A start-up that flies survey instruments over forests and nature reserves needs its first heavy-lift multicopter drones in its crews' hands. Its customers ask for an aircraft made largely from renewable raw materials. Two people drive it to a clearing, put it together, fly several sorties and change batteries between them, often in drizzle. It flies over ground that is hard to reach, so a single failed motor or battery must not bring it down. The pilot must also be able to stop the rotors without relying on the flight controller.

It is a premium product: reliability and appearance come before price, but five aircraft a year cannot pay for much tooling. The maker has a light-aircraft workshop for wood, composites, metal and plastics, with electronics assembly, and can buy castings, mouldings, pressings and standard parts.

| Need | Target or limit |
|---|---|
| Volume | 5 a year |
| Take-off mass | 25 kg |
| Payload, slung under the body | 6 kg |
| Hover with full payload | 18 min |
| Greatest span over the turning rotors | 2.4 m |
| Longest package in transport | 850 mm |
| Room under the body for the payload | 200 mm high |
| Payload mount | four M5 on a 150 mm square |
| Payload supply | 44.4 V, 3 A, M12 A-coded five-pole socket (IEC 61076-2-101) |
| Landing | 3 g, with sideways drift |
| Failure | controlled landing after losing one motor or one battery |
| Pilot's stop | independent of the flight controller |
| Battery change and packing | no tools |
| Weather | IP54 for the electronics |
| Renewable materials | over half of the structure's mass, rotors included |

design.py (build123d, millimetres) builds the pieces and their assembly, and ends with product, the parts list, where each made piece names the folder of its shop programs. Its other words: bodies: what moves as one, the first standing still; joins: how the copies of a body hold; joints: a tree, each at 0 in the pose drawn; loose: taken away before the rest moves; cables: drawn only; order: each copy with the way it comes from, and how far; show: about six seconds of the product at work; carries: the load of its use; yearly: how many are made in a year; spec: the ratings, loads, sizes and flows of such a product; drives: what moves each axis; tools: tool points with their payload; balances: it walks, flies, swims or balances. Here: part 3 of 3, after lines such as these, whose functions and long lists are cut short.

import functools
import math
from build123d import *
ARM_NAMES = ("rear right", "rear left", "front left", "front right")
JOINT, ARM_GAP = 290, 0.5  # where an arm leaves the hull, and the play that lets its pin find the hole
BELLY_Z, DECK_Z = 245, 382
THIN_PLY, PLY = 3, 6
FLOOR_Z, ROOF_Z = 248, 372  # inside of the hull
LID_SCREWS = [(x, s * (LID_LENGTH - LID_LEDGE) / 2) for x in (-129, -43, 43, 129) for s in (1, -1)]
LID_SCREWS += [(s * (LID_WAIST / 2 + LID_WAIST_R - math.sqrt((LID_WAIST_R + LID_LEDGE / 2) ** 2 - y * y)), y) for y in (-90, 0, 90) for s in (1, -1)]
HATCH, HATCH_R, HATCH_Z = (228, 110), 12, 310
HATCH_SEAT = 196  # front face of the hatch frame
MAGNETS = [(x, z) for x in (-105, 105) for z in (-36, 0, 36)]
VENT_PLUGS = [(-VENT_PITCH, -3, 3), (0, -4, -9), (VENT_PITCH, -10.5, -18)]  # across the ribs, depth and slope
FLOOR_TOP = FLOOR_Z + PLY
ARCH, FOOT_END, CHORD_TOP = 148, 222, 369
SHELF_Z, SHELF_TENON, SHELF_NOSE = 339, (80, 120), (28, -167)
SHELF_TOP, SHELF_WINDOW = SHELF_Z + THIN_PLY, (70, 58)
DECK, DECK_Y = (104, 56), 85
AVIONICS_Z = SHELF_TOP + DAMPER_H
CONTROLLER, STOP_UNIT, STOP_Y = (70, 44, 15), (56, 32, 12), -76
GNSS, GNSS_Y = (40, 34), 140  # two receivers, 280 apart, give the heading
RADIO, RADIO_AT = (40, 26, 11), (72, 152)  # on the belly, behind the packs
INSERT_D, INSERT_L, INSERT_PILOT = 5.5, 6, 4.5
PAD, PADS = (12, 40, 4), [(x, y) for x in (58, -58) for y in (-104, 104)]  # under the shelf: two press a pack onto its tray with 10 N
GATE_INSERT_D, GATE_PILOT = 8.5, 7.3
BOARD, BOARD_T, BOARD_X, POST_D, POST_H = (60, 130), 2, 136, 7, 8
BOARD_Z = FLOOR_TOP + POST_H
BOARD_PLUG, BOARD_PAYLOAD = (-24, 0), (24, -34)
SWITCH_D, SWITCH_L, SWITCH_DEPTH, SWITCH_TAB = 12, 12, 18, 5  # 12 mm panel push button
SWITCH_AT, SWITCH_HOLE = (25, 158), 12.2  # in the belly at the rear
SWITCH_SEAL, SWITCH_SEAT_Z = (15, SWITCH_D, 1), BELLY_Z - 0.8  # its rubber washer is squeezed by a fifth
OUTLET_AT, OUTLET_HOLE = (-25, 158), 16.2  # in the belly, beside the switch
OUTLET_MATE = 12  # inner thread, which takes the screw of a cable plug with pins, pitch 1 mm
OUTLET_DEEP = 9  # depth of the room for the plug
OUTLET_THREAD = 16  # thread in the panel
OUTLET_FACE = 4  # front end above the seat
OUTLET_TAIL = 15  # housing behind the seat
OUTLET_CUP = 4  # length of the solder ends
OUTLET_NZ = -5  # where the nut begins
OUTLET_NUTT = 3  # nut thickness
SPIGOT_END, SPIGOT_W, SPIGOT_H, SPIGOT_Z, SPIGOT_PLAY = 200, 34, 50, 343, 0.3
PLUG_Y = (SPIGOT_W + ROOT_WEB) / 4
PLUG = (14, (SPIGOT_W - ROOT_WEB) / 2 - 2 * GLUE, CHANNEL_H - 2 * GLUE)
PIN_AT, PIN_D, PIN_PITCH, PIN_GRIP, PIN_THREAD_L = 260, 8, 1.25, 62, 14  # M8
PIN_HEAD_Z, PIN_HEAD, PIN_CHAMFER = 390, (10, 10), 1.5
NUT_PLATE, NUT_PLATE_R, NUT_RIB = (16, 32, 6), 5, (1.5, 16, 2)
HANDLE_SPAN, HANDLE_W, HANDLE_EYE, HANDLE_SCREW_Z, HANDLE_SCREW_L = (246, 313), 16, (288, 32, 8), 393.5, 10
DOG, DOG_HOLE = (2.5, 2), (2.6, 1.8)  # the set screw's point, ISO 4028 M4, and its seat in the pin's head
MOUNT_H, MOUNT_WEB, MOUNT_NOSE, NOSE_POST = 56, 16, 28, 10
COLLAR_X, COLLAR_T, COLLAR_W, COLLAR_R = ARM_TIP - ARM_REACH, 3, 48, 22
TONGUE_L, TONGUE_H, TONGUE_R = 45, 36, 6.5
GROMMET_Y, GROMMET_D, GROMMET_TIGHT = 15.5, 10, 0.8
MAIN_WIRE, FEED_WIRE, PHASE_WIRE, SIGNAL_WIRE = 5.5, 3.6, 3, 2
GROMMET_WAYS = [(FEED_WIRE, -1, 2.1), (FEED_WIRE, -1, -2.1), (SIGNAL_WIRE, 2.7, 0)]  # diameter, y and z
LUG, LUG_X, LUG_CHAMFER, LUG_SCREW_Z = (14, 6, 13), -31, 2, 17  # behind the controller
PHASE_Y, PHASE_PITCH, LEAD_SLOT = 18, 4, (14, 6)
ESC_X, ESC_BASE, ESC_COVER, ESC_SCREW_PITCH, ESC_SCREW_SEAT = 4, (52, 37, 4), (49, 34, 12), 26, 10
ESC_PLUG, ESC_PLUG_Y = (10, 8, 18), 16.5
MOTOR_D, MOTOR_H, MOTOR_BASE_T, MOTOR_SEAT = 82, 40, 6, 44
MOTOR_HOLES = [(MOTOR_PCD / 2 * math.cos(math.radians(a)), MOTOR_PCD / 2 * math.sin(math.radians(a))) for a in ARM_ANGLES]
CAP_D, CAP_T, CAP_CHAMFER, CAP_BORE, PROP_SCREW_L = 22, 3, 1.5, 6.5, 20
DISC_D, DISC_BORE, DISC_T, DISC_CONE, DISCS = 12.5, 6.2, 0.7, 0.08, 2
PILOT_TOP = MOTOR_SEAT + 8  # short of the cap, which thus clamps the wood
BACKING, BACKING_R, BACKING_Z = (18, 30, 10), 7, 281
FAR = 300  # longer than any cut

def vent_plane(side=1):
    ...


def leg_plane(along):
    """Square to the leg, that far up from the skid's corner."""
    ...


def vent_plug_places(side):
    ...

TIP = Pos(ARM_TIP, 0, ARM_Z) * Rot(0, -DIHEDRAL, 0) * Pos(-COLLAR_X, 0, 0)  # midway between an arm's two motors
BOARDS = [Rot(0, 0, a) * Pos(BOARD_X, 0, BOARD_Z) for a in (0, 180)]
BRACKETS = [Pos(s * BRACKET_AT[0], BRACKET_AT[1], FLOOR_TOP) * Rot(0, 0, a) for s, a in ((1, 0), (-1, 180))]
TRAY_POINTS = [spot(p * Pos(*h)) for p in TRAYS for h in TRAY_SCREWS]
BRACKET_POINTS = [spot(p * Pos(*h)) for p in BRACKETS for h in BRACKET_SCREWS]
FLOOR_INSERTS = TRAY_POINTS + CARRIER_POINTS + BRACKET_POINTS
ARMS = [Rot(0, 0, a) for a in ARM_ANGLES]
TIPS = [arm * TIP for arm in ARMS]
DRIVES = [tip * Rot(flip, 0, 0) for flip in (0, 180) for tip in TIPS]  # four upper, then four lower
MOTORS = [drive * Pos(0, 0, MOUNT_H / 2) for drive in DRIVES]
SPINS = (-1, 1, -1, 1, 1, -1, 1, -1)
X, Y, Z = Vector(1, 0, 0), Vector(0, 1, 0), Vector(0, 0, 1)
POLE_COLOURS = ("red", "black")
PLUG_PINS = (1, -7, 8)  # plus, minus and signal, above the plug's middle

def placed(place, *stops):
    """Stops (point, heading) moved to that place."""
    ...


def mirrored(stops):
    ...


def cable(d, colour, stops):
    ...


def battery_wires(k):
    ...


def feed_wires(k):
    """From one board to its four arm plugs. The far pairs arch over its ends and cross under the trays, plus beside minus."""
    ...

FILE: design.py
def arm_wires(arm, side):
    """From the plug through the root block's channel, beside the web and through the grommet to the controller's plug."""
    wires, rise = [], Vector(2, 0, 1)
    for (d, y, z), colour, pin in zip(GROMMET_WAYS, (*POLE_COLOURS, "white"), PLUG_PINS):
        tip = [((x, side * (GROMMET_Y + y), z), X) for x in (COLLAR_X - TONGUE_L, ESC_X - ESC_COVER[0] / 2 - ESC_PLUG[0])]
        stops = [((SPIGOT_END + PLUG[0], side * PLUG_Y, SPIGOT_Z + pin), X), ((285, side * PLUG_Y, SPIGOT_Z + pin * 0.7), X), ((313, side * PLUG_Y, 352 + pin * 0.7), rise),
                 ((372, side * PLUG_Y, 376 + pin * 0.7), rise + X * 2), ((500, side * PLUG_Y, 388 + pin * 0.7), X), *placed(TIP, *tip)]
        wires.append(cable(d, colour, placed(arm, *stops)))
    return wires


def phase_wires(drive):
    """The motor's own leads, from its plug through the slot in its base."""
    return [cable(PHASE_WIRE, "black", placed(drive, *[((k * PHASE_PITCH, PHASE_Y, MOUNT_H / 2 + z), Z) for z in (0, MOTOR_BASE_T)])) for k in (-1, 0, 1)]


def avionics_wires():
    """Those of the right side, which the left side mirrors, and then the single ones."""
    over, back, z = CHORD_TOP + 4, SPIGOT_END - ARM_GAP - PLUG[0], SPIGOT_Z + PLUG_PINS[2]
    port, front, rear = AVIONICS_Z + THIN_PLY + 8, DECK_Y - CONTROLLER[1] / 2, DECK_Y + CONTROLLER[1] / 2
    stop_port, stop_rear, stop_flank = SHELF_TOP + 7, STOP_Y + STOP_UNIT[1] / 2, STOP_UNIT[0] / 2
    # stop receiver to the arm plugs
    routes = [placed(ARMS[0], ((back, s * PLUG_Y, z), -X), ((85, s * PLUG_Y, z + 8), -X), ((40, s * PLUG_Y, over), -X)) + [((x, -10, over), -Y), ((x, -30, over), -Y), ((x, stop_rear, stop_port), -Y)]
              for s, x in ((-1, 22), (1, 10))]
    routes.append(placed(ARMS[3], ((back, -PLUG_Y, z), -X)) + [((70, -94, z), Y * 0.4 - X), ((stop_flank, STOP_Y - 10, stop_port), -X)])
    routes.append(placed(ARMS[3], ((back, PLUG_Y, z), -X), ((150, PLUG_Y + 4, z + 8), -X + Z * 0.4), ((130, 6, over), -Y - X * 0.6), ((124, -6, over), -Y - X * 0.5)) + [((stop_flank, STOP_Y, stop_port), -X)])
    # power board, radio, and safety switch or payload socket to the flight controller
    plug = BOARD_X + BOARD_PLUG[0]
    routes.append([((plug, 0, BOARD_Z + BOARD_T), Z), ((plug, 0, SHELF_TOP), Z), ((102, 40, over - 10), Y - X * 0.2), *placed(ARMS[0], ((112, -8, over), Y), ((112, 5, over), Y)), ((CONTROLLER[0] / 2, DECK_Y + 10, port), -X)])
    # the stop receiver's own 5 V
    routes.append([((plug, -8, BOARD_Z + BOARD_T), Z), ((plug, -8, SHELF_TOP), Z), ((102, -40, over - 10), -Y - X * 0.2),
                   *placed(ARMS[3], ((112, 8, over), -Y), ((112, -5, over), -Y - X * 0.5)), ((stop_flank, STOP_Y + 10, stop_port), -X)])
    routes.append([((*RADIO_AT, FLOOR_Z + RADIO[2]), Z), ((*RADIO_AT, SHELF_Z), Z), ((50, 136, port), -X - Y), ((30, rear, port), -Y)])
    x, y = SWITCH_AT
    riser = [((x, y + 8, SHELF_TOP), Z), ((x, y - 10, port), -Y), ((x, rear, port), -Y)]
    outlet, fused = BELLY_Z + OUTLET_TAIL + OUTLET_CUP, (BOARDS[1] * Pos(*BOARD_PAYLOAD, BOARD_T)).position
    single = [
        [((x, y, SWITCH_SEAT_Z + SWITCH_DEPTH + SWITCH_TAB), Z), *riser],
        [((*OUTLET_AT, outlet), Z), *mirrored(riser)],
        [(fused, Z), (fused + Vector(-2, 20, 19), Y), *placed(ARMS[1], ((204, 14, 283), -Y), ((204, -14, 283), -Y)), ((-50, y, 280), X), ((OUTLET_AT[0] - 2, y - 2, outlet), -Z)],  # the payload's supply
        [((3, stop_rear, stop_port), Y), ((3, -30, over), Y), ((3, 40, over), Y), ((3, front, port), Y)],  # eight throttle lines
        [((-3, GNSS[0] / 2 - GNSS_Y, SHELF_TOP + 8), Y), ((-3, STOP_Y - 18, port), Y + Z * 0.4), ((-3, -30, over), Y), ((-3, 40, over), Y), ((-3, front, port), Y)],  # satellite receivers
        [((GNSS[0] / 2, GNSS_Y, SHELF_TOP + 8), X), ((42, GNSS_Y - 11, SHELF_TOP + 8), -Y), ((28, rear + 10, SHELF_TOP + 10), Z * 0.3 - X),
         ((9, rear + 9, port - 1), Z * 0.3 - X), ((0, rear, port), -Y)],  # a slack loop, which leaves the deck free on its dampers
    ]
    return [cable(SIGNAL_WIRE, "white", stops) for stops in (*routes, *map(mirrored, routes), *single)]


CABLES = [
    *battery_wires(0), *battery_wires(1), *feed_wires(0), *feed_wires(1),
    *[w for arm in ARMS for side in (1, -1) for w in arm_wires(arm, side)],
    *[w for drive in DRIVES for w in phase_wires(drive)],
    *avionics_wires(),
]

# ================================================================ product
WOOD, PALE_WOOD, GREY, SILVER, GOLD = "#d9963f maple", "#dcaa84 maple", "#a3adbd paint", "#a9abae paint", "#c08a2e anodised"
MOTOR = "brushless outrunner motor 7218, 100 KV, 44.4 V, 40 A, 1.6 kW, sealed bearings 6901"
ESC = "brushless speed controller 60 V 60 A, potted, keyed sockets, isolated input, speed and current telemetry"
SWITCH = "panel push button 12 mm, momentary, flush, 2 A"
OUTLET = "circular connector M12 A, 5 pins, panel, front mount, 60 V, 4 A"
ROTOR_NAMES = [f"{level} {arm}" for level in ("upper", "lower") for arm in ARM_NAMES]
PROPELLERS = [f"Propeller {'CCW' if spin > 0 else 'CW'}-{SPINS[: k + 1].count(spin)}" for k, spin in enumerate(SPINS)]


def made(name, material, finish, **more):
    return {name: {"folder": name.lower().replace(" ", "_"), "material": material, "finish": finish, **more}}


def bought(name, kind, material, finish, grams, **more):
    return {name: {"bought": kind, "material": material, "finish": finish, "grams": grams, **more}}


def thread(d, pitch, start, end, male=False):
    return {"male": male, "d": d, "pitch": pitch, "from": list(start), "to": list(end)}


def copies(name, count, first=1):
    return [f"{name}-{k}" for k in range(first, first + count)]


def share(name, each, k):
    """The copies that belong to the k-th of several like groups."""
    return copies(name, each, (k - 1) * each + 1)


def way(place, vector):
    return [round(v, 4) for v in placed(place, ((0, 0, 0), vector))[0][1]]


def put(names, heading=None, travel=None, **more):
    step = {"put": [names] if isinstance(names, str) else names, **more}
    return {**step, "from": list(heading), "travel": travel} if heading else step


def turning_parts(k):
    return [f"Motor bell-{k}", f"Motor magnets-{k}", f"Motor shaft-{k}", *share("Motor bearing inner", 2, k)]


def skid_steps(n, arms):
    steps = [put(f"Runner-{n}")]
    for k in arms:
        up = way(ARMS[k - 1], leg_plane(0).z_dir)
        steps += [put(f"Elbow-{k}", (0, 1 if k < 3 else -1, 0), 40), put(f"Leg-{k}", up, 40), put(f"Leg socket-{k}", up, 40)]
    return [{"group": f"skid {n}", "steps": steps}, put(f"@skid {n}", -Z, 60)]


def drive_steps(k):
    """The controller and its plug; then the motor on its plate, whose plug enters the controller as the plate seats."""
    drive = DRIVES[k - 1]
    side, up = way(drive, Y), way(drive, Z)
    motor = [f"Motor base-{k}", f"Motor stator-{k}", f"Motor winding-{k}", *share("Motor bearing outer", 2, k), *turning_parts(k)]
    lug_screw, lip_screw = share("Plate screw", 2, k)
    return [
        put([f"Controller base-{k}", f"Controller cover-{k}"], side, 40),
        put(f"Controller plug-{k}", path=[way(drive, X * -8), way(drive, Y * 30)]),
        {"group": f"drive {k}", "steps": [put(motor), put(f"Motor plug-{k}", way(drive, -Z), 30), put(f"Motor plate-{k}", way(drive, -Z), 30), put(share("Motor screw", 4, k), way(drive, -Z), 30)]},
        put(f"@drive {k}", up, 40),
        put(lip_screw, way(drive, X), 30),
        put(lug_screw, side, 30),
        put(share("Controller screw", 2, k), side, 30),
    ]


def arm_steps(k):
    arm = ARMS[k - 1]
    left, right, out = way(arm, Y), way(arm, -Y), way(arm, X)
    steps = [
        put(f"Tip mount-{k}"), put([f"Grommet-{k}", f"Grommet-{k + 4}"], way(TIPS[k - 1], -X), 60),
        put(f"Arm left-{k}", left, 40), put(f"Shear web-{k}", right, 30), put(f"Root block-{k}", right, 40), put(f"Arm right-{k}", right, 40),
        put(f"Pin washer-{k}", Z, 60), put(f"Key pin-{k}", way(arm, -X), 20), put(f"Arm plug-{k}", left, 20), put(f"Arm plug-{k + 4}", right, 20),
        *drive_steps(k), *drive_steps(k + 4),
    ]
    pin = [put(f"Lock pin-{k}"), put(f"Pin handle-{k}", Z, 30), put(f"Handle screw-{k}", way(arm, -X), 20)]
    return [{"group": f"arm {k}", "steps": steps}, put(f"@arm {k}", out, 120), {"group": f"pin {k}", "steps": pin}, put(f"@pin {k}", Z, 100)]


def socket_steps(k):
    inward = way(ARMS[k - 1], -X)
    steps = [
        put(f"Arm socket-{k}"), put(f"Nut plate-{k}", -Z, 20), put(f"Key stop-{k}", inward, 40), put([f"Arm receptacle-{k}", f"Arm receptacle-{k + 4}"], inward, 40),
        put(share("Receptacle screw", 2, k) + share("Receptacle screw", 2, k + 4), inward, 40),
    ]
    return [{"group": f"socket {k}", "steps": steps}, put(f"@socket {k}", Z, 80)]


def board_steps(k, side):
    """A board goes into the finished hull through the hatch; its screws and plugs are reached through the lid."""
    steps = [put(f"Board carrier-{k}"), put(f"Power board-{k}", Z, 30), put([f"Input socket-{k}", *share("Feed socket", 4, k)], Z, 30), put(share("Board screw", 4, k), Z, 30)]
    return [
        {"group": f"board {k}", "steps": steps},
        put(f"@board {k}", path=[[0, 0, 40], [-side * BOARD_X, 0, 0], [0, -FAR, 0]]),
        put(share("Carrier screw", 2, k), Z, 140),
        put([f"Input plug-{k}", *share("Feed plug", 4, k)], path=[[0, 0, 24], [-side * BOARD_X, 0, 0], [0, -FAR, 0]]),
    ]


def vent_steps(name, side, k):
    strips = zip(share("Vent plug", len(VENT_PLUGS), k), vent_plug_places(side))
    return [put(name, way(vent_plane(side).location, -Z), 30), *[put(strip, way(place, Z), 20) for strip, place in strips]]


def bracket_steps(k):
    steps = [put(f"Plug bracket-{k}"), put(f"Battery receptacle-{k}", way(BRACKETS[k - 1], X), 30)]
    return [{"group": f"bracket {k}", "steps": steps}, put(f"@bracket {k}", Z, 100)]


FOUR, EIGHT = range(1, 5), range(1, 9)
INSERT_THREADS = [thread(3, 0.5, (0, 0, 0), (0, 0, INSERT_L)), thread(INSERT_D, -1, (0, 0, INSERT_L), (0, 0, 0), male=True)]

product = {
    "name": "Wooden coaxial X8 multicopter",
    "yearly": 5,
    "pieces": {
        **made("Lower shell", "plywood", WOOD),
        **made("Upper shell", "plywood", WOOD),
        **made("Hatch", "plywood", WOOD),
        **made("Arm left", "plywood", WOOD),
        **made("Arm right", "plywood", WOOD),
        **made("Shear web", "plywood", "plywood"),
        **made("Root block", "plywood", "plywood"),
        **made("Floor", "plywood", "plywood"),
        **made("Lower frame", "plywood", "plywood"),
        **made("Upper frame", "plywood", "plywood"),
        **made("Shelf", "plywood", "plywood"),
        **made("Avionics deck", "plywood", "plywood"),
        **made("Hatch frame", "plywood", "plywood"),
        **made("Lid", "phenolic laminate", GREY),
        **made("Antenna window", "phenolic laminate", GREY),
        **made("Lid gasket", "foam", "black foam"),
        **made("Hatch gasket", "foam", "black foam"),
        **made("Arm gasket", "foam", "black foam"),
        **made("Pin gasket", "foam", "black foam"),
        **made("Shelf pad", "foam", "black foam"),
        **made("Vent right", "PA12", "#a8324e plastic"),
        **made("Vent left", "PA12", "#a8324e plastic"),
        **made("Arm socket", "PA12", "#c9b38a plastic"),
        **made("Battery tray", "PA12", "#c9b38a plastic"),
        **made("Plug bracket", "PA12", "#c9b38a plastic"),
        **made("Battery gate", "PA12", "#c9b38a plastic"),
        **made("Board carrier", "PA12", "#c9b38a plastic"),
        **made("Pack guide", "PA12", "#c9b38a plastic"),
        **made("Pin handle", "aluminium 7075-T6", "#35a877 anodised", threads=[thread(4, 0.7, (HANDLE_SPAN[0], 0, HANDLE_SCREW_Z), (PIN_AT - PIN_HEAD[0] / 2, 0, HANDLE_SCREW_Z))]),
        **made("Lock pin", "aluminium 7075-T6", "#d0405c anodised", threads=[thread(PIN_D, PIN_PITCH, (0, 0, PIN_THREAD_L - PIN_GRIP), (0, 0, -PIN_GRIP), male=True)]),

        **made("Nut plate", "stainless steel 304", "stainless steel", threads=[thread(PIN_D, PIN_PITCH, (0, 0, 0), (0, 0, NUT_PLATE[2]))]),
        **made("Propeller cap", "aluminium 7075-T6", GOLD),
        **made("Leg socket", "PA12", SILVER),
        **made("Elbow", "PA12", SILVER),
        **made("Leg", "ash", WOOD),
        **made("Runner", "ash", PALE_WOOD),
        **made("Propeller CCW", "maple", PALE_WOOD),
        **made("Propeller CW", "maple", PALE_WOOD),
        **made("Tip mount", "aluminium 6061-T6", GOLD, threads=[
            *[thread(4, 0.7, (LUG_X, s * (MOUNT_WEB / 2 - LUG[1]), s * LUG_SCREW_Z), (LUG_X, -s * MOUNT_WEB / 2, s * LUG_SCREW_Z)) for s in (1, -1)],
            *[thread(4, 0.7, (MOUNT_NOSE, 0, s * LUG_SCREW_Z), (MOUNT_NOSE - NOSE_POST, 0, s * LUG_SCREW_Z)) for s in (1, -1)],
            *[thread(3, 0.5, (ESC_X + s * ESC_SCREW_PITCH / 2, MOUNT_WEB / 2, 0), (ESC_X + s * ESC_SCREW_PITCH / 2, -MOUNT_WEB / 2, 0)) for s in (1, -1)]]),
        **made("Motor plate", "aluminium 6061-T6", GOLD),
        **made("Backing plate", "aluminium 6061-T6", "aluminium", threads=[thread(6, 1, (0, 0, 0), (0, 0, BACKING[2]))]),
        **made("Power board", "FR4", "black plastic"),
        **bought("Motor base", MOTOR, "aluminium", "black anodised", 62, threads=[thread(4, 0.7, (*p, 0), (*p, MOTOR_BASE_T)) for p in MOTOR_HOLES]),
        **bought("Motor stator", MOTOR, "silicon steel", "steel", 105),
        **bought("Motor winding", MOTOR, "copper", "copper", 62),
        **bought("Motor bearing outer", MOTOR, "bearing steel", "steel", 7),
        **bought("Motor bearing inner", MOTOR, "bearing steel", "steel", 4),
        **bought("Motor shaft", MOTOR, "steel", "steel", 18),
        **bought("Motor magnets", MOTOR, "neodymium on steel", "nickel", 70),
        **bought("Motor bell", MOTOR, "aluminium", "black anodised", 58, threads=[thread(6, 1, (0, 0, PILOT_TOP), (0, 0, MOTOR_H - 2))]),
        **bought("Controller base", ESC, "potting resin", "black plastic", 22),
        **bought("Controller cover", ESC, "aluminium", "aluminium", 43),
        **bought("Battery", "lithium polymer battery pack 12S 44.4 V 15 Ah 15C, with high-energy cells, fuse, protection board, thermistor and pull handle", "lithium polymer", "#2b3440 plastic", 3000),
        **bought("Battery plug", "keyed anti-spark plug 28 x 13, 2 poles, 110 A, 300 A peak", "PA6", "black plastic", 22),
        **bought("Battery receptacle", "keyed anti-spark socket 28 x 13, 2 poles, 110 A, 300 A peak", "PA6", "black plastic", 18),
        **bought("Input plug", "keyed plug 28 x 13, 2 poles, 110 A, 300 A peak", "PA6", "black plastic", 18),
        **bought("Input socket", "keyed board socket 28 x 13, 2 poles, 110 A, 300 A peak", "PA6", "black plastic", 14),
        **bought("Feed plug", "keyed plug 16 x 8, 2 poles, 60 A", "PA6", "yellow plastic", 3.5),
        **bought("Feed socket", "keyed board socket 16 x 8, 2 poles, 60 A", "PA6", "yellow plastic", 3),
        **bought("Controller plug", "keyed sealed plug 18 x 8, 2 poles of 60 A and 4 signal poles", "PA6", "black plastic", 4),
        **bought("Motor plug", "keyed sealed plug 18 x 7, 3 poles, 60 A", "PA6", "black plastic", 4),
        **bought("Arm plug", "keyed plug 24 x 10, 2 poles of 60 A and 4 signal poles", "PA6", "yellow plastic", 5),
        **bought("Arm receptacle", "keyed floating panel socket 24 x 10, 2 poles of 60 A and 4 signal poles", "PA6", "yellow plastic", 4),
        **bought("Flight controller", "flight controller 5 V 2.5 W, two inertial units, barometer, 8 motor outputs, two supply inputs", "aluminium", "orange plastic", 60),
        **bought("Satellite receiver", "GNSS receiver with helical antenna, moving-baseline heading, 5 V 0.5 W", "ABS", "black plastic", 40),
        **bought("Stop receiver", "flight termination receiver 433 MHz 5 V 0.3 W, opens 8 throttle lines", "ABS", "red plastic", 25),
        **bought("Control receiver", "radio control receiver 2.4 GHz 5 V 0.5 W", "ABS", "black plastic", 14),
        **bought("Telemetry radio", "telemetry radio 868 MHz 5 V 0.5 W", "ABS", "blue plastic", 18),
        **bought("Safety switch", SWITCH, "stainless steel 304", "stainless steel", 5.8, threads=[thread(SWITCH_D, 0.75, (0, 0, 0), (0, 0, -SWITCH_L), male=True)]),
        **bought("Switch seal", "flat sealing washer 12 x 15 x 1", "rubber EPDM", "black rubber", 0.08),
        **bought("Switch nut", "panel nut M12 x 0.75", "brass", "nickel", 1.1, threads=[thread(SWITCH_D, 0.75, (0, 0, 0), (0, 0, 3))]),
        **bought("Payload socket shell", OUTLET, "brass, nickel plated", "nickel", 18, threads=[
            thread(OUTLET_THREAD, 1.5, (0, 0, -OUTLET_TAIL), (0, 0, 0), male=True), thread(OUTLET_MATE, 1, (0, 0, OUTLET_FACE - OUTLET_DEEP), (0, 0, OUTLET_FACE))]),
        **bought("Payload socket insert", OUTLET, "pa66", "black plastic", 2),
        **bought("Payload socket contacts", OUTLET, "brass, gold plated", "gold", 0.96),
        **bought("Payload socket nut", OUTLET, "brass, nickel plated", "nickel", 2.8, threads=[thread(OUTLET_THREAD, 1.5, (0, 0, OUTLET_NZ), (0, 0, OUTLET_NZ + OUTLET_NUTT))]),
        **bought("Disc spring", "disc spring DIN 2093 A, 12.5 x 6.2 x 0.7, 660 N", "stainless spring steel 301", "stainless steel", 0.51),
        **bought("Pin washer", "large washer ISO7093 M8, 24 x 2, stainless", "stainless steel 304", "stainless steel", 6.3),
        **bought("Leg washer", "large washer ISO7093 M6, 18 x 1.6, stainless", "stainless steel 304", "stainless steel", 2.8),
        **bought("Receptacle screw", "washer-head tapping screw 2.9 x 9.5, head 9", "stainless steel 304", "stainless steel", 1.1, threads=[thread(2.9, -1.3, (0, 0, 0), (0, 0, -9.5), male=True)]),
        **bought("Damper", "anti-vibration ball damper 12 x 8", "silicone", "blue rubber", 1),
        **bought("Grommet", "three-hole cable sealing insert 10.8 x 5", "rubber EPDM", "black rubber", 0.5),
        **bought("Vent plug", "water-repellent open-pore air filter strip 40 x 3.4 x 4, IP54", "polyester fleece", "black plastic", 0.05),
        **bought("Key stop", "beech dowel 6 x 8", "beech", "beech", 0.16),
        **bought("Dowel", "beech dowel 6 x 20", "beech", "beech", 0.4),
        **bought("Payload nut", "closed-end flanged bonding nut M5 x 14, flange 18", "stainless steel 304", "stainless steel", 3, threads=[thread(5, 0.8, (0, 0, BELLY_Z - FLOOR_TOP), (0, 0, 3))]),
        **bought("Floor insert", "self-tapping insert for wood M3 x 6", "brass", "brass", 0.8, threads=INSERT_THREADS),
        **bought("Lid insert", "self-tapping insert for wood M3 x 6", "brass", "brass", 0.8, threads=INSERT_THREADS),
        **bought("Gate insert", "self-tapping insert for wood M5 x 6", "brass", "brass", 1.7,
                 threads=[thread(5, 0.8, (0, 0, 0), (0, 0, INSERT_L)), thread(GATE_INSERT_D, -1.25, (0, 0, INSERT_L), (0, 0, 0), male=True)]),
        **bought("Gate screw", "knurled thumb screw M5 x 10, with collar, head 20 x 11.5, with locking patch", "stainless steel 303", "stainless steel", 15.4,
                 threads=[thread(5, 0.8, (0, 0, 0), (0, 0, -10), male=True)]),
        **bought("Handle screw", f"socket set screw with dog point ISO 4028 M4 x {HANDLE_SCREW_L}, stainless", "stainless steel 304", "stainless steel", 0.7,
                 threads=[thread(4, 0.7, (0, 0, 0), (0, 0, DOG[1] - HANDLE_SCREW_L), male=True)]),
        "Frame magnet": {"bought": "MAGNET 10x4"},
        "Hatch magnet": {"bought": "MAGNET 10x4"},
        "Tray screw": {"bought": "ISO4762 M3x8", "finish": "stainless steel"},
        "Bracket screw": {"bought": "ISO4762 M3x10", "finish": "stainless steel"},
        "Carrier screw": {"bought": "ISO4762 M3x10", "finish": "stainless steel"},
        "Board screw": {"bought": "TAPPING 2.9x9.5", "finish": "stainless steel"},
        "Lid screw": {"bought": "ISO10642 M3x8", "finish": "stainless steel"},
        "Key pin": {"bought": "ISO2338 4x16", "finish": "stainless steel"},
        "Leg bolt": {"bought": "ISO4762 M6x45", "finish": "stainless steel"},
        "Plate screw": {"bought": "ISO10642 M4x12", "finish": "stainless steel"},
        "Controller screw": {"bought": "ISO4762 M3x16", "finish": "stainless steel"},
        "Motor screw": {"bought": "ISO4762 M4x10", "finish": "stainless steel"},
        "Propeller screw": {"bought": f"ISO7380 M6x{PROP_SCREW_L}", "finish": "blackened steel"},
    },
    "bodies": {
        "airframe": ["Lower shell-1"],
        **{f"{name} rotor": [*turning_parts(k), PROPELLERS[k - 1], f"Propeller cap-{k}", *share("Disc spring", DISCS, k), f"Propeller screw-{k}"] for k, name in zip(EIGHT, ROTOR_NAMES)},
        "hatch": ["Hatch-1", *copies("Hatch magnet", len(MAGNETS))],
    },
    "joins": [
        *[[a, b, "glue"] for a, b in [
            ("Upper shell-1", "Lower shell-1"), ("Floor-1", "Lower shell-1"), ("Lower frame-1", "Floor-1"), ("Upper frame-1", "Floor-1"), ("Upper frame-1", "Lower frame-1"),
            ("Shelf-1", "Lower frame-1"), ("Shelf-1", "Upper frame-1"), ("Hatch frame-1", "Lower shell-1"), ("Hatch frame-1", "Upper shell-1"), ("Hatch gasket-1", "Hatch frame-1"),
            ("Vent right-1", "Upper shell-1"), ("Vent left-1", "Upper shell-1"), ("Lid gasket-1", "Upper shell-1"), ("Antenna window-1", "Lid-1"),
            ("Pack guide-1", "Shelf-1"), ("Battery receptacle-1", "Plug bracket-1"), ("Battery receptacle-2", "Plug bracket-2")]],
        *[[magnet, holder, "glue"] for name, holder in (("Frame magnet", "Hatch frame-1"), ("Hatch magnet", "Hatch-1")) for magnet in copies(name, len(MAGNETS))],
        ["Payload socket insert-1", "Payload socket shell-1", "glue"],  # potted, as sold
        *[[f"Vent plug-{k}", "Vent right-1" if k < 4 else "Vent left-1", "glue"] for k in range(1, 7)],
        # these six sit on foam tape and peel off
        ["Flight controller-1", "Avionics deck-1", "glue"],
        *[[unit, "Shelf-1", "glue"] for unit in ("Satellite receiver-1", "Satellite receiver-2", "Stop receiver-1")],
        *[[unit, "Lower shell-1", "glue"] for unit in ("Control receiver-1", "Telemetry radio-1")],
        *[[f"{a}-{k}", f"{b}-1", "glue"] for k in FOUR for a, b in [
            ("Dowel", "Lower shell"), ("Dowel", "Upper shell"), ("Arm socket", "Lower shell"), ("Arm socket", "Upper shell"),
            ("Arm socket", "Lower frame" if k % 2 else "Upper frame"),
            ("Backing plate", "Lower shell"), ("Pin gasket", "Upper shell"), ("Payload nut", "Floor"), ("Shelf pad", "Shelf")]],
        *[[f"{a}-{k}", f"{b}-{k}", "glue"] for k in FOUR for a, b in [
            ("Arm left", "Arm right"), ("Shear web", "Arm left"), ("Shear web", "Arm right"), ("Root block", "Arm left"), ("Root block", "Arm right"),
            ("Tip mount", "Arm left"), ("Tip mount", "Arm right"), ("Arm gasket", "Arm socket"), ("Nut plate", "Arm socket"), ("Key stop", "Arm socket"),
            ("Pin washer", "Root block"), ("Key pin", "Root block"), ("Leg", "Leg socket"), ("Leg", "Elbow")]],
        *[[f"Elbow-{k}", f"Runner-{n}", "glue"] for k, n in zip(FOUR, (1, 2, 2, 1))],
        *[[f"{a}-{k}", f"{b}-{(k - 1) % 4 + 1}", how] for k in EIGHT for a, b, how in [
            ("Arm plug", "Root block", "glue"), ("Grommet", "Tip mount", "press")]],
        # Drive pins carry a propeller's torque. Its screw, like every screw in a metal thread, has threadlocker that a key undoes
        *[[f"Propeller screw-{k}", f"Motor bell-{k}", "glue"] for k in EIGHT],
        *[[socket, f"Power board-{k}", "solder"] for k in (1, 2) for socket in (f"Input socket-{k}", *share("Feed socket", 4, k))],
        *[[f"Damper-{k}", plate, "snap"] for k in FOUR for plate in ("Shelf-1", "Avionics deck-1")],
        # a plug's sprung contacts grip, not its shell
        *[[f"{a}-{k}", f"{b}-{k}", "press"] for k in (1, 2) for a, b in [("Battery plug", "Battery receptacle"), ("Input plug", "Input socket")]],
        *[[f"{a}-{k}", f"{b}-{k}", "press"] for k in EIGHT for a, b in [("Feed plug", "Feed socket"), ("Controller plug", "Controller cover"), ("Motor plug", "Controller cover")]],
    ],
    "joints": [
        *[{"name": name, "type": "hinge", "on": "airframe", "moves": f"{name} rotor", "at": list(motor.position), "axis": way(tip, Z)} for name, motor, tip in zip(ROTOR_NAMES, MOTORS, TIPS * 2)],
        # magnets hold the hatch, and it comes right off: its range is only the first 60 mm
        {"name": "hatch", "type": "slide", "on": "airframe", "moves": "hatch", "at": [0, -HATCH_SEAT, HATCH_Z], "axis": [0, -1, 0], "range": [0, 60], "loose": True},
    ],
    # 100 KV gives 0.095 N m an ampere: 2.4 N m at 25 A, 3.8 N m at 40 A. A propeller takes 1.2 N m in hover (2,200 rpm, 61 N an arm)
    # and 3.6 N m at the top (3,800 rpm, 181 N an arm).
    "drives": [{"joint": name, "by": [f"Motor stator-{k}", f"Motor magnets-{k}"], "rated": 2.4, "peak": 3.8, "speed": 3800 * 6} for k, name in zip(EIGHT, ROTOR_NAMES)],
    "tools": [{"on": "Floor-1", "at": [0, 0, BELLY_Z], "payload_kg": 6}],
    "balances": True,
    "carries": [{"on": copies("Payload nut", 4), "newtons": 60}],
    "cables": CABLES,
    "order": [
        put("Lower shell-1"),
        {"group": "floor", "steps": [put("Floor-1"), put([*copies("Floor insert", len(FLOOR_INSERTS)), "Gate insert-1"], Z, 20)]},
        put("@floor", Z, 100),
        put(copies("Payload nut", 4), Z, 100),
        put("Switch seal-1", -Z, 30),
        put("Safety switch-1", -Z, 30),
        put([f"Payload socket {part}-1" for part in ("shell", "insert", "contacts")], -Z, 30),
        put(["Switch nut-1", "Payload socket nut-1"], Z, 100),
        put(["Control receiver-1", "Telemetry radio-1"], Z, 100),
        put(copies("Backing plate", 4), Z, 60),
        *skid_steps(1, (1, 4)), *skid_steps(2, (2, 3)),
        put(copies("Leg washer", 4), -Z, 60),
        put(copies("Leg bolt", 4), -Z, 60),
        *bracket_steps(1), *bracket_steps(2),
        put(copies("Bracket screw", len(BRACKET_POINTS)), Z, 100),
        {"group": "frames", "steps": [put("Shelf-1"), put("Lower frame-1", Z, 130), put("Upper frame-1", Z, 130), put("Pack guide-1", Z, 30), put(copies("Shelf pad", len(PADS)), -Z, 100)]},
        put("@frames", Z, 100),
        *[step for k in FOUR for step in socket_steps(k)],
        {"group": "hatch frame", "steps": [put("Hatch frame-1"), put(copies("Frame magnet", len(MAGNETS)), Y, 20)]},
        put("@hatch frame", Z, 100),
        put(copies("Dowel", 4), Z, 30),
        {"group": "upper shell", "steps": [
            put("Upper shell-1"), *vent_steps("Vent right-1", 1, 1), *vent_steps("Vent left-1", -1, 2),
            put(copies("Lid insert", len(LID_SCREWS)), Z, 20), put(copies("Pin gasket", 4), Z, 30)]},
        put("@upper shell", Z, 80),
        put("Hatch gasket-1", -Y, 40),
        *board_steps(1, 1), *board_steps(2, -1),
        *[put(f"Battery tray-{k}", path=[[0, 0, 30], [-10 * side, 0, 0], [0, -360, 0]]) for k, side in ((1, 1), (2, -1))],
        put(copies("Tray screw", len(TRAY_POINTS)), Z, 140),
        *[put(f"Arm gasket-{k}", way(ARMS[k - 1], X), 20) for k in FOUR],
        *[step for k in FOUR for step in arm_steps(k)],
        put(copies("Damper", 4), Z, 60),
        put("Avionics deck-1", Z, 60),
        put(["Flight controller-1", *copies("Satellite receiver", 2), "Stop receiver-1"], Z, 60),
        put("Lid gasket-1", Z, 30),
        {"group": "lid", "steps": [put("Lid-1"), put("Antenna window-1", Z, 20)]},
        put("@lid", Z, 30),
        put(copies("Lid screw", len(LID_SCREWS)), Z, 30),
        put(copies("Battery", 2), -Y, 360),
        put("Battery gate-1", path=[[0, 0, 20], [0, -100, 0]]),
        put("Gate screw-1", path=[[0, 0, 24], [0, -80, 0]]),
        *[put(f"Battery plug-{k}", path=[[-30 * side, 0, 0], [0, -80, 0]]) for k, side in ((1, 1), (2, -1))],
        {"group": "hatch", "steps": [put("Hatch-1"), put(copies("Hatch magnet", len(MAGNETS)), Y, 20)]},
        put("@hatch", -Y, 40),
        *[put(name, way(DRIVES[k - 1], Z), 30) for k in EIGHT for name in (PROPELLERS[k - 1], f"Propeller cap-{k}", *share("Disc spring", DISCS, k), f"Propeller screw-{k}")],
    ],
    "show": [
        {"move": {name: spin * 180 for name, spin in zip(ROTOR_NAMES, SPINS)}, "seconds": 1.5},
        {"move": {name: spin * 2160 for name, spin in zip(ROTOR_NAMES, SPINS)}, "seconds": 3.5, "steady": True},
        {"move": {name: spin * 2520 for name, spin in zip(ROTOR_NAMES, SPINS)}, "seconds": 1.5},
    ],
    "spec": {
        "grams": 19000, "volts": 44.4, "watts": 3300, "run_hours": 0.3, "ip": 54,
        "mates": [["Motor plate-1", "PCD 40"]],
        "loads": [
            *[{"on": f"Tip mount-{k}", "newtons": 185, "way": [0, 0, 1]} for k in FOUR],  # full thrust
            {"on": "Floor-1", "newtons": 600, "way": [0, 0, -1]},
        ],
    },
}
